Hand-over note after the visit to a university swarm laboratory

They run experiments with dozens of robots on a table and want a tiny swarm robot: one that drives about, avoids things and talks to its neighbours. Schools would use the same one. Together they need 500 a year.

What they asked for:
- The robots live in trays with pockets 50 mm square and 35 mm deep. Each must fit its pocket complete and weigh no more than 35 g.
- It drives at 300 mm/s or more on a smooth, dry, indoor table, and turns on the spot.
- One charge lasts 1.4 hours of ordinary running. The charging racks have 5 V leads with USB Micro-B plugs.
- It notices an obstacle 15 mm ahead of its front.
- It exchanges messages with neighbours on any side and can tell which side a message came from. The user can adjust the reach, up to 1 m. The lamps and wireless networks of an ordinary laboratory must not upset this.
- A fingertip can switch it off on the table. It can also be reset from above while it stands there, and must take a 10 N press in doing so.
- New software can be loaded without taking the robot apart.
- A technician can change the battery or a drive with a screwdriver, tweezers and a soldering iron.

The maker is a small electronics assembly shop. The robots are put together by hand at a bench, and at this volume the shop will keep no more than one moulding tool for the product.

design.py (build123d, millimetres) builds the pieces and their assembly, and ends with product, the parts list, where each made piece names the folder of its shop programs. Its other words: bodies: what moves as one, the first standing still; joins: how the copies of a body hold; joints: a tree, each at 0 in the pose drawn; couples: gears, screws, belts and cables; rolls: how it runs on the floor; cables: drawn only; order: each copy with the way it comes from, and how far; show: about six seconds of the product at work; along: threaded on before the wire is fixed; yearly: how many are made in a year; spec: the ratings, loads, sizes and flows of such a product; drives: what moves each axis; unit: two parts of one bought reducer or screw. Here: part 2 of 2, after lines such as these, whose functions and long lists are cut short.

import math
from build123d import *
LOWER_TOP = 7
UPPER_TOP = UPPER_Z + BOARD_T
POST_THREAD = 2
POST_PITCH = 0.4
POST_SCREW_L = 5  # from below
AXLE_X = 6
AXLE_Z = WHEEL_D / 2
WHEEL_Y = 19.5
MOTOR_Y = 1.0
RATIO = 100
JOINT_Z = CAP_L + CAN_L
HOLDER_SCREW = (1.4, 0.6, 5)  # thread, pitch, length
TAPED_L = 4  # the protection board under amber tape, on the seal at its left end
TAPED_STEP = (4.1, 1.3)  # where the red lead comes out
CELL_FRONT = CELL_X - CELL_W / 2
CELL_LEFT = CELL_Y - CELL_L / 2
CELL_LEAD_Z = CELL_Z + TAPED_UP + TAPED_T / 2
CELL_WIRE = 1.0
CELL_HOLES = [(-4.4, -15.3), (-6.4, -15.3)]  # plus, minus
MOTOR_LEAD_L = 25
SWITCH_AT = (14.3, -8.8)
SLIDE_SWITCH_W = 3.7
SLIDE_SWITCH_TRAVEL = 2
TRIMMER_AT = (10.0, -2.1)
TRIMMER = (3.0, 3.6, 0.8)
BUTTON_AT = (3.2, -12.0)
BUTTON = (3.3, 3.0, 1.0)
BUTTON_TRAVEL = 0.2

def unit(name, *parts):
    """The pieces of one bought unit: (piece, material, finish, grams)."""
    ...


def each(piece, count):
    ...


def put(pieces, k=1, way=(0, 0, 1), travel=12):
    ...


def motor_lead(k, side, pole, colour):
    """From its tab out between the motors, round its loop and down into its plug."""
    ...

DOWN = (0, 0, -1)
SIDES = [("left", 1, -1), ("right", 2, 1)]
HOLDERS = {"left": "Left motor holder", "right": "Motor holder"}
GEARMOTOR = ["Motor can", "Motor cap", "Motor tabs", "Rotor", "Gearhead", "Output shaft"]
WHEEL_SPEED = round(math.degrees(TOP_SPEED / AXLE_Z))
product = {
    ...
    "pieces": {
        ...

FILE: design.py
        "Cell guard": {"folder": "cell_guard", "material": "PET", "finish": "clear"},
        **unit("O-ring 16 x 2.5, NBR 70, stretched on as a tyre", ("Tyre", "rubber NBR", "black rubber", 0.38)),
        "Post screw": {"bought": "pan head screw JIS B 1111 M2 x 5, cross recess, nylon locking patch", "material": "steel", "finish": "nickel", "grams": 0.2,
                       "threads": [{"male": True, "d": POST_THREAD, "pitch": POST_PITCH, "from": [0, 0, 0], "to": [0, 0, -POST_SCREW_L]}]},
        "Post nut": {"bought": "ISO4032 M2", "finish": "nickel"},
        "Holder screw": {"bought": "thread-forming screw for plastics 1.4 x 5, pan head, cross recess", "material": "steel", "finish": "nickel", "grams": 0.09,
                         "threads": [{"male": True, "d": HOLDER_SCREW[0], "pitch": -HOLDER_SCREW[1], "from": [0, 0, 0], "to": [0, 0, -HOLDER_SCREW[2]]}]},
        **unit(f"coreless motor with planetary gearbox, 6 mm, 100:1, 3.7 V, 365 rpm, 0.15 A stalled, with insulated leads of {MOTOR_LEAD_L} mm",
               ("Motor can", "steel", "nickel", 0.68), ("Motor cap", "PA6", "white plastic", 0.03), ("Motor tabs", "brass", "tin", 0.0024),
               ("Rotor", "copper", "copper", 0.2), ("Gearhead", "LCP", "black plastic", 0.2), ("Output shaft", "PA6", "#e8e2cc plastic", 0.13)),
        **unit("socket 2-way, 1.25 mm pitch, keyed, 1 A, Molex 53047-0210", ("Motor socket", "PA6", "white plastic", 0.04), ("Motor socket pins", "phosphor bronze", "tin", 0.01)),
        **unit("plug 2-way, 1.25 mm pitch, keyed, 1 A, Molex 51021-0200, with crimp contacts", ("Motor plug", "PA6", "white plastic", 0.03), ("Plug contacts", "phosphor bronze", "tin", 0.015)),
        **unit("lithium polymer pouch cell 702030, 3.7 V, 380 mAh, 0.6 A, with leads and a protection board that has its own thermistor",
               ("Cell pouch", "foil pouch, lithium polymer", "silver foil", 8.4), ("Cell protection", "circuit board under polyimide tape", "#b8860f plastic", 0.5)),
        **unit("reflective infrared sensor Vishay TCRT1000, 950 nm", ("Bump sensor", "PC", "#2b2b2e plastic", 0.1), ("Bump leads", "steel", "tin", 0.015)),
        **unit("LED lamp 3 mm without flange, white, 20 mA", ("Skid lamp", "epoxy", "clear", 0.06), ("Skid leads", "steel", "tin", 0.02)),
        **unit("microcontroller ATmega168PA-AU, TQFP-32", ("Drive controller", "epoxy", "#2e2e30 plastic", 0.11), ("Drive controller leads", "copper", "tin", 0.02)),
        **unit("microcontroller ATmega644PA-AU, TQFP-44", ("Main controller", "epoxy", "#2e2e30 plastic", 0.23), ("Main controller leads", "copper", "tin", 0.03)),
        **unit("dual H-bridge DRV8847PWR, 1 A each, TSSOP-16", ("Motor driver", "epoxy", "#2e2e30 plastic", 0.05), ("Motor driver leads", "copper", "tin", 0.008)),
        **unit("adjustable regulator TLV76701QWDRBRQ1, VSON-8 3 x 3", ("Emitter regulator", "epoxy", "#2e2e30 plastic", 0.025)),
        **unit("tantalum capacitor 47 uF 10 V, EIA 3216", ("Bulk capacitor", "epoxy", "#dca826 plastic", 0.025), ("Bulk terminals", "copper", "tin", 0.003)),
        **unit("slide switch SPDT, 8.5 x 3.7, 2 mm travel, lever 5, right angle", ("Power switch", "zinc steel", "zinc steel", 0.24), ("Switch lever", "pom", "black plastic", 0.04)),
        **unit("USB Micro-B socket, 5 V, Molex 105017-0001, with four shell legs", ("USB socket", "stainless steel 304", "nickel", 0.2), ("USB tongue", "LCP", "black plastic", 0.05)),
        **unit("pin socket 2x3, 2 mm pitch, 4.3 mm high", ("Lower socket", "PBT-GF30", "black plastic", 0.12), ("Lower contacts", "phosphor bronze", "tin", 0.06)),
        **unit("pin socket 2x3, 2 mm pitch, surface mount", ("Upper socket", "PBT-GF30", "black plastic", 0.12), ("Upper contacts", "phosphor bronze", "tin", 0.06)),
        **unit("board stacking pin header 2x3, 2 mm pitch", ("Header bar", "PBT-GF30", "black plastic", 0.07), ("Header pins", "brass", "tin", 0.19)),
        **unit("infrared receiver module 38 kHz, shielded, side-looking", ("Decoder", "epoxy", "#141416 plastic", 0.13), ("Decoder shield", "steel", "tin", 0.06)),
        **unit("phototransistor Vishay TEFT4300, 3 mm, half angle 30 degrees, with daylight filter", ("Phototransistor", "epoxy", "#0c0c0e plastic", 0.05), ("Phototransistor leads", "steel", "tin", 0.02)),
        **unit("infrared LED 950 nm, side-looking, 50 mA", ("Emitter", "PPA", "#f0ead6 plastic", 0.03)),
        **unit("trimmer potentiometer 10 k, 3 mm, surface mount", ("Trimmer", "ceramic", "#d8d2c2 plastic", 0.025), ("Trimmer rotor", "stainless steel 304", "nickel", 0.015)),
        **unit("tactile switch 3 x 3, surface mount, 1.6 N", ("Reset button", "stainless steel 304", "nickel", 0.04), ("Button plunger", "PA6", "#3a3a3c plastic", 0.005)),
        **unit("pin socket 2x2, 1.27 mm pitch, surface mount", ("Add-on socket", "PBT-GF30", "black plastic", 0.05), ("Add-on tails", "phosphor bronze", "tin", 0.011)),
    },
    "bodies": {
        "chassis": ["Lower board-1"],
        **{f"{name} wheel": [f"Output shaft-{k}", f"Wheel hub-{k}", f"Tyre-{k}"] for name, k, _ in SIDES},
        **{f"{name} rotor": [f"Rotor-{k}"] for name, k, _ in SIDES},
        "switch lever": ["Switch lever-1"],
        "plunger": ["Button plunger-1"],
        "trimmer rotor": ["Trimmer rotor-1"],
    },
    "joins": [
        *[[f"Gearhead-{k}", f"{HOLDERS[name]}-1", "glue"] for name, k, _ in SIDES],
        # The flat drives the hub, and the crush ribs keep it on
        *[[f"Wheel hub-{k}", f"Output shaft-{k}", "press"] for _, k, _ in SIDES],
        # The pins are pressed into their bar, but only plugged into the sockets' springs, and pull out by hand
        *[[f"Header pins-{k}", f"{other}-{k}", "press"] for k in (1, 2) for other in ("Header bar", "Lower contacts", "Upper contacts")],
        *[[f"{deck} contacts-{k}", f"{deck} socket-{k}", "press"] for k in (1, 2) for deck in ("Lower", "Upper")],
        *[[f"{a}-{k}", f"{b}-{k}", "press"] for k in (1, 2) for a, b in (("Motor socket pins", "Motor socket"), ("Plug contacts", "Motor plug"), ("Motor socket pins", "Plug contacts"))],
        ["Add-on tails-1", "Add-on socket-1", "press"],
        # Pads and guard are self-adhesive, and peel off
        ["Cell guard-1", "Cell pouch-1", "glue"],
        *[[f"Tape pad-{k}", other, "glue"] for name, k, _ in SIDES for other in (f"{HOLDERS[name]}-1", "Cell pouch-1")],
        *[[part, "Lower board-1", "solder"] for part in (*each("Bump leads", 3), *each("Lower contacts", 2), *each("Motor socket pins", 2), "Skid leads-1", "Drive controller leads-1",
                                                         "Motor driver leads-1", "Bulk terminals-1", "Power switch-1", "USB socket-1")],
        *[[part, "Upper board-1", "solder"] for part in (*each("Decoder shield", 6), *each("Phototransistor leads", 6), *each("Emitter", 6), *each("Upper contacts", 2),
                                                         "Main controller leads-1", "Emitter regulator-1", "Trimmer-1", "Reset button-1", "Add-on tails-1")],
    ],
    "joints": [
        *[{"name": f"{name} {part}", "type": "hinge", "on": "chassis", "moves": f"{name} {part}", "at": [AXLE_X, side * y, AXLE_Z], "axis": [0, -1, 0]}
          for part, y in (("wheel", WHEEL_Y), ("rotor", MOTOR_Y + JOINT_Z)) for name, _, side in SIDES],
        # Off at 0, beside the USB socket, so that a fingertip stops the robot from the free side
        {"name": "power", "type": "slide", "on": "chassis", "moves": "switch lever", "at": [*SWITCH_AT, LOWER_TOP + SLIDE_SWITCH_W / 2], "axis": [0, -1, 0], "range": [0, SLIDE_SWITCH_TRAVEL]},
        {"name": "reset", "type": "slide", "on": "chassis", "moves": "plunger", "at": [*BUTTON_AT, UPPER_TOP + BUTTON[2]], "axis": [0, 0, -1], "range": [0, BUTTON_TRAVEL]},
        {"name": "infrared power", "type": "hinge", "on": "chassis", "moves": "trimmer rotor", "at": [*TRIMMER_AT, UPPER_TOP + TRIMMER[2]], "axis": [0, 0, 1]},
    ],
    "couples": [{"follows": f"{name} rotor", "drive": f"{name} wheel", "ratio": RATIO, "between": [f"Rotor-{k}", f"Output shaft-{k}"], "unit": True} for name, k, _ in SIDES],
    # Stalled, 0.115 A over the free current at 0.74 mN m an ampere, through 100:1 at half efficiency; a third of that running
    "drives": [{"joint": f"{name} wheel", "by": [f"Gearhead-{k}", f"Output shaft-{k}"], "rated": 0.0014, "peak": 0.0043, "speed": WHEEL_SPEED, "brake": False} for name, k, _ in SIDES],
    "rolls": {"along": [-1, 0, 0], "wheels": [[f"{name} wheel", f"Tyre-{k}"] for name, k, _ in SIDES]},
    # Rails
    #   VBUS 5 V from the USB socket: charges the cell at 0.15 A to 4.2 V, lights the charge lamp until it is full, and feeds the robot past the cell meanwhile
    #   BAT  3.7 V from the cell by the red and black leads: 0.21 A running, 0.55 A at most with both motors reversing
    #   VSW  BAT or VBUS, through a 4 A transistor that the slide switch turns off to stop the robot; feeds the bridges and, by the rear header, the upper board
    #   3V3  3.3 V, 0.02 A below (the bump sensors' emitters are lit a tenth of the time) and 0.015 A above: a regulator on each board
    #   VE   1.7 to 3.2 V: the trimmed regulator, for the six gates and their emitters (4 to 24 mA each), half of that on the carrier, 0.03 A on average
    # Running, at rated torque: 2 x 0.073 + 0.02 + 0.015 + 0.03 = 0.21 A, or 1.8 hours from a new cell and 1.4 from one worn to 80%.
    # Each motor (0.15 A stalled) is plugged to one bridge of the DRV8847 (1 A, limited to 0.2 A), which sleeps during reset. No brakes, encoders or fans.
    # Bump and light sensors go to the drive controller, all by tracks.
    "cables": [
        # The cell's leads hang in loops of 3 mm radius behind the post, and are soldered through the board
        {"d": CELL_WIRE, "finish": "red pvc", "through": [
            ["chassis", [CELL_FRONT + TAPED_STEP[0], CELL_LEFT - TAPED_L + 0.6, CELL_LEAD_Z], [-1, -0.1, -0.1]],
            ["chassis", [-9.2, -16.2, 16.9], [-0.75, 0.2, -0.65]],
            ["chassis", [-10.4, -14.5, 13.1], [0.3, 0.3, -0.9]],
            ["chassis", [-7.0, -14.3, 10.4], [0.9, -0.3, -0.4]],
            ["chassis", [*CELL_HOLES[0], LOWER_TOP], [0, 0, -1]]]},
        {"d": CELL_WIRE, "finish": "black pvc", "through": [
            ["chassis", [CELL_FRONT, -14.2, CELL_LEAD_Z], [-0.85, 0, -0.5]],
            ["chassis", [-11.5, -14.6, 14.8], [-0.25, -0.2, -0.95]],
            ["chassis", [-11.0, -15.4, 11.6], [0.6, -0.25, -0.75]],
            ["chassis", [-8.0, -15.7, 9.9], [0.85, 0.15, -0.5]],
            ["chassis", [*CELL_HOLES[1], LOWER_TOP], [0, 0, -1]]]},
        *[motor_lead(k, side, pole, colour) for _, k, side in SIDES for pole, colour in enumerate(("red pvc", "blue pvc"))],
    ],
    "order": [
        put(["Lower board"]),
        put(["Drive controller", "Drive controller leads"]),
        put(["Motor driver", "Motor driver leads"]),
        put(["Bulk capacitor", "Bulk terminals"]),
        put(["USB socket", "USB tongue"]),
        put(["Power switch", "Switch lever"]),
        *[put(["Lower socket", "Lower contacts"], k) for k in (1, 2)],
        *[put(["Motor socket", "Motor socket pins"], k) for k in (1, 2)],
        # The lamp stands clear of the front socket's joints, and is soldered from above while the rim is still free
        put(["Skid lamp", "Skid leads"], way=DOWN),
        *[put(["Bump sensor", "Bump leads"], k) for k in (1, 2, 3)],
        *[step for name, k, side in SIDES for step in (
            {"group": f"{name} drive", "steps": [put([HOLDERS[name]]), put(GEARMOTOR, k, (0, side, 0), 20),
                                                 {"group": f"{name} wheel", "steps": [put(["Wheel hub"], k), put(["Tyre"], k, (0, side, 0))]},
                                                 {"put": [f"@{name} wheel"], "from": [0, side, 0], "travel": 8}]},
            {"put": [f"@{name} drive"], "from": [0, 0, 1], "travel": 20})],
        {"put": each("Holder screw", 4), "from": [0, 0, -1], "travel": 10},
        # The plugs go in before the rear header and the cell; their leads are then laid into their loops
        *[put(["Motor plug", "Plug contacts"], k, travel=9) for k in (1, 2)],
        {"put": each("Tape pad", 2), "from": [0, 0, 1], "travel": 10},
        put(["Cell pouch", "Cell protection"]),
        put(["Cell guard"]),
        *[put(["Header bar", "Header pins"], k, travel=16) for k in (1, 2)],
        {"group": "upper deck", "steps": [
            put(["Upper board"]),
            put(["Main controller", "Main controller leads"]),
            put(["Emitter regulator"]),
            put(["Trimmer", "Trimmer rotor"]),
            put(["Reset button", "Button plunger"]),
            put(["Add-on socket", "Add-on tails"]),
            {"put": each("Emitter", 6), "from": [0, 0, -1], "travel": 8},
            *[put(["Upper socket", "Upper contacts"], k, DOWN) for k in (1, 2)],
            # The nut is tightened before the decoder beside it is soldered; the deck comes off by the screw under the post
            put(["Post"], way=DOWN),
            put(["Post nut"]),
            *[put(["Decoder", "Decoder shield"], k) for k in range(1, 7)],
            *[put(["Phototransistor", "Phototransistor leads"], k) for k in range(1, 7)]]},
        {"put": ["@upper deck"], "from": [0, 0, 1], "travel": 22},
        put(["Post screw"], way=DOWN),
    ],
    "show": [
        {"move": {"power": SLIDE_SWITCH_TRAVEL}, "seconds": 0.5},
        {"light": True, "seconds": 0.5},
        {"move": {"infrared power": 120}, "seconds": 0.5},
        {"move": {"roll": 70}, "seconds": 1.4},
        {"move": {"roll": 40}, "seconds": 0.7},
        {"move": {"roll": 90}, "seconds": 1},
        {"move": {"roll": 0}, "seconds": 1.6},
    ],
    # 0.21 A in ordinary running, for 1.4 hours from a worn cell; the load is a finger on the reset button
    "spec": {"grams": 30, "volts": 3.7, "watts": 0.78, "run_hours": 1.4,
             "loads": [{"on": "Upper board-1", "newtons": 10, "way": [0, 0, -1], "at": [*BUTTON_AT, UPPER_TOP]}]},
}
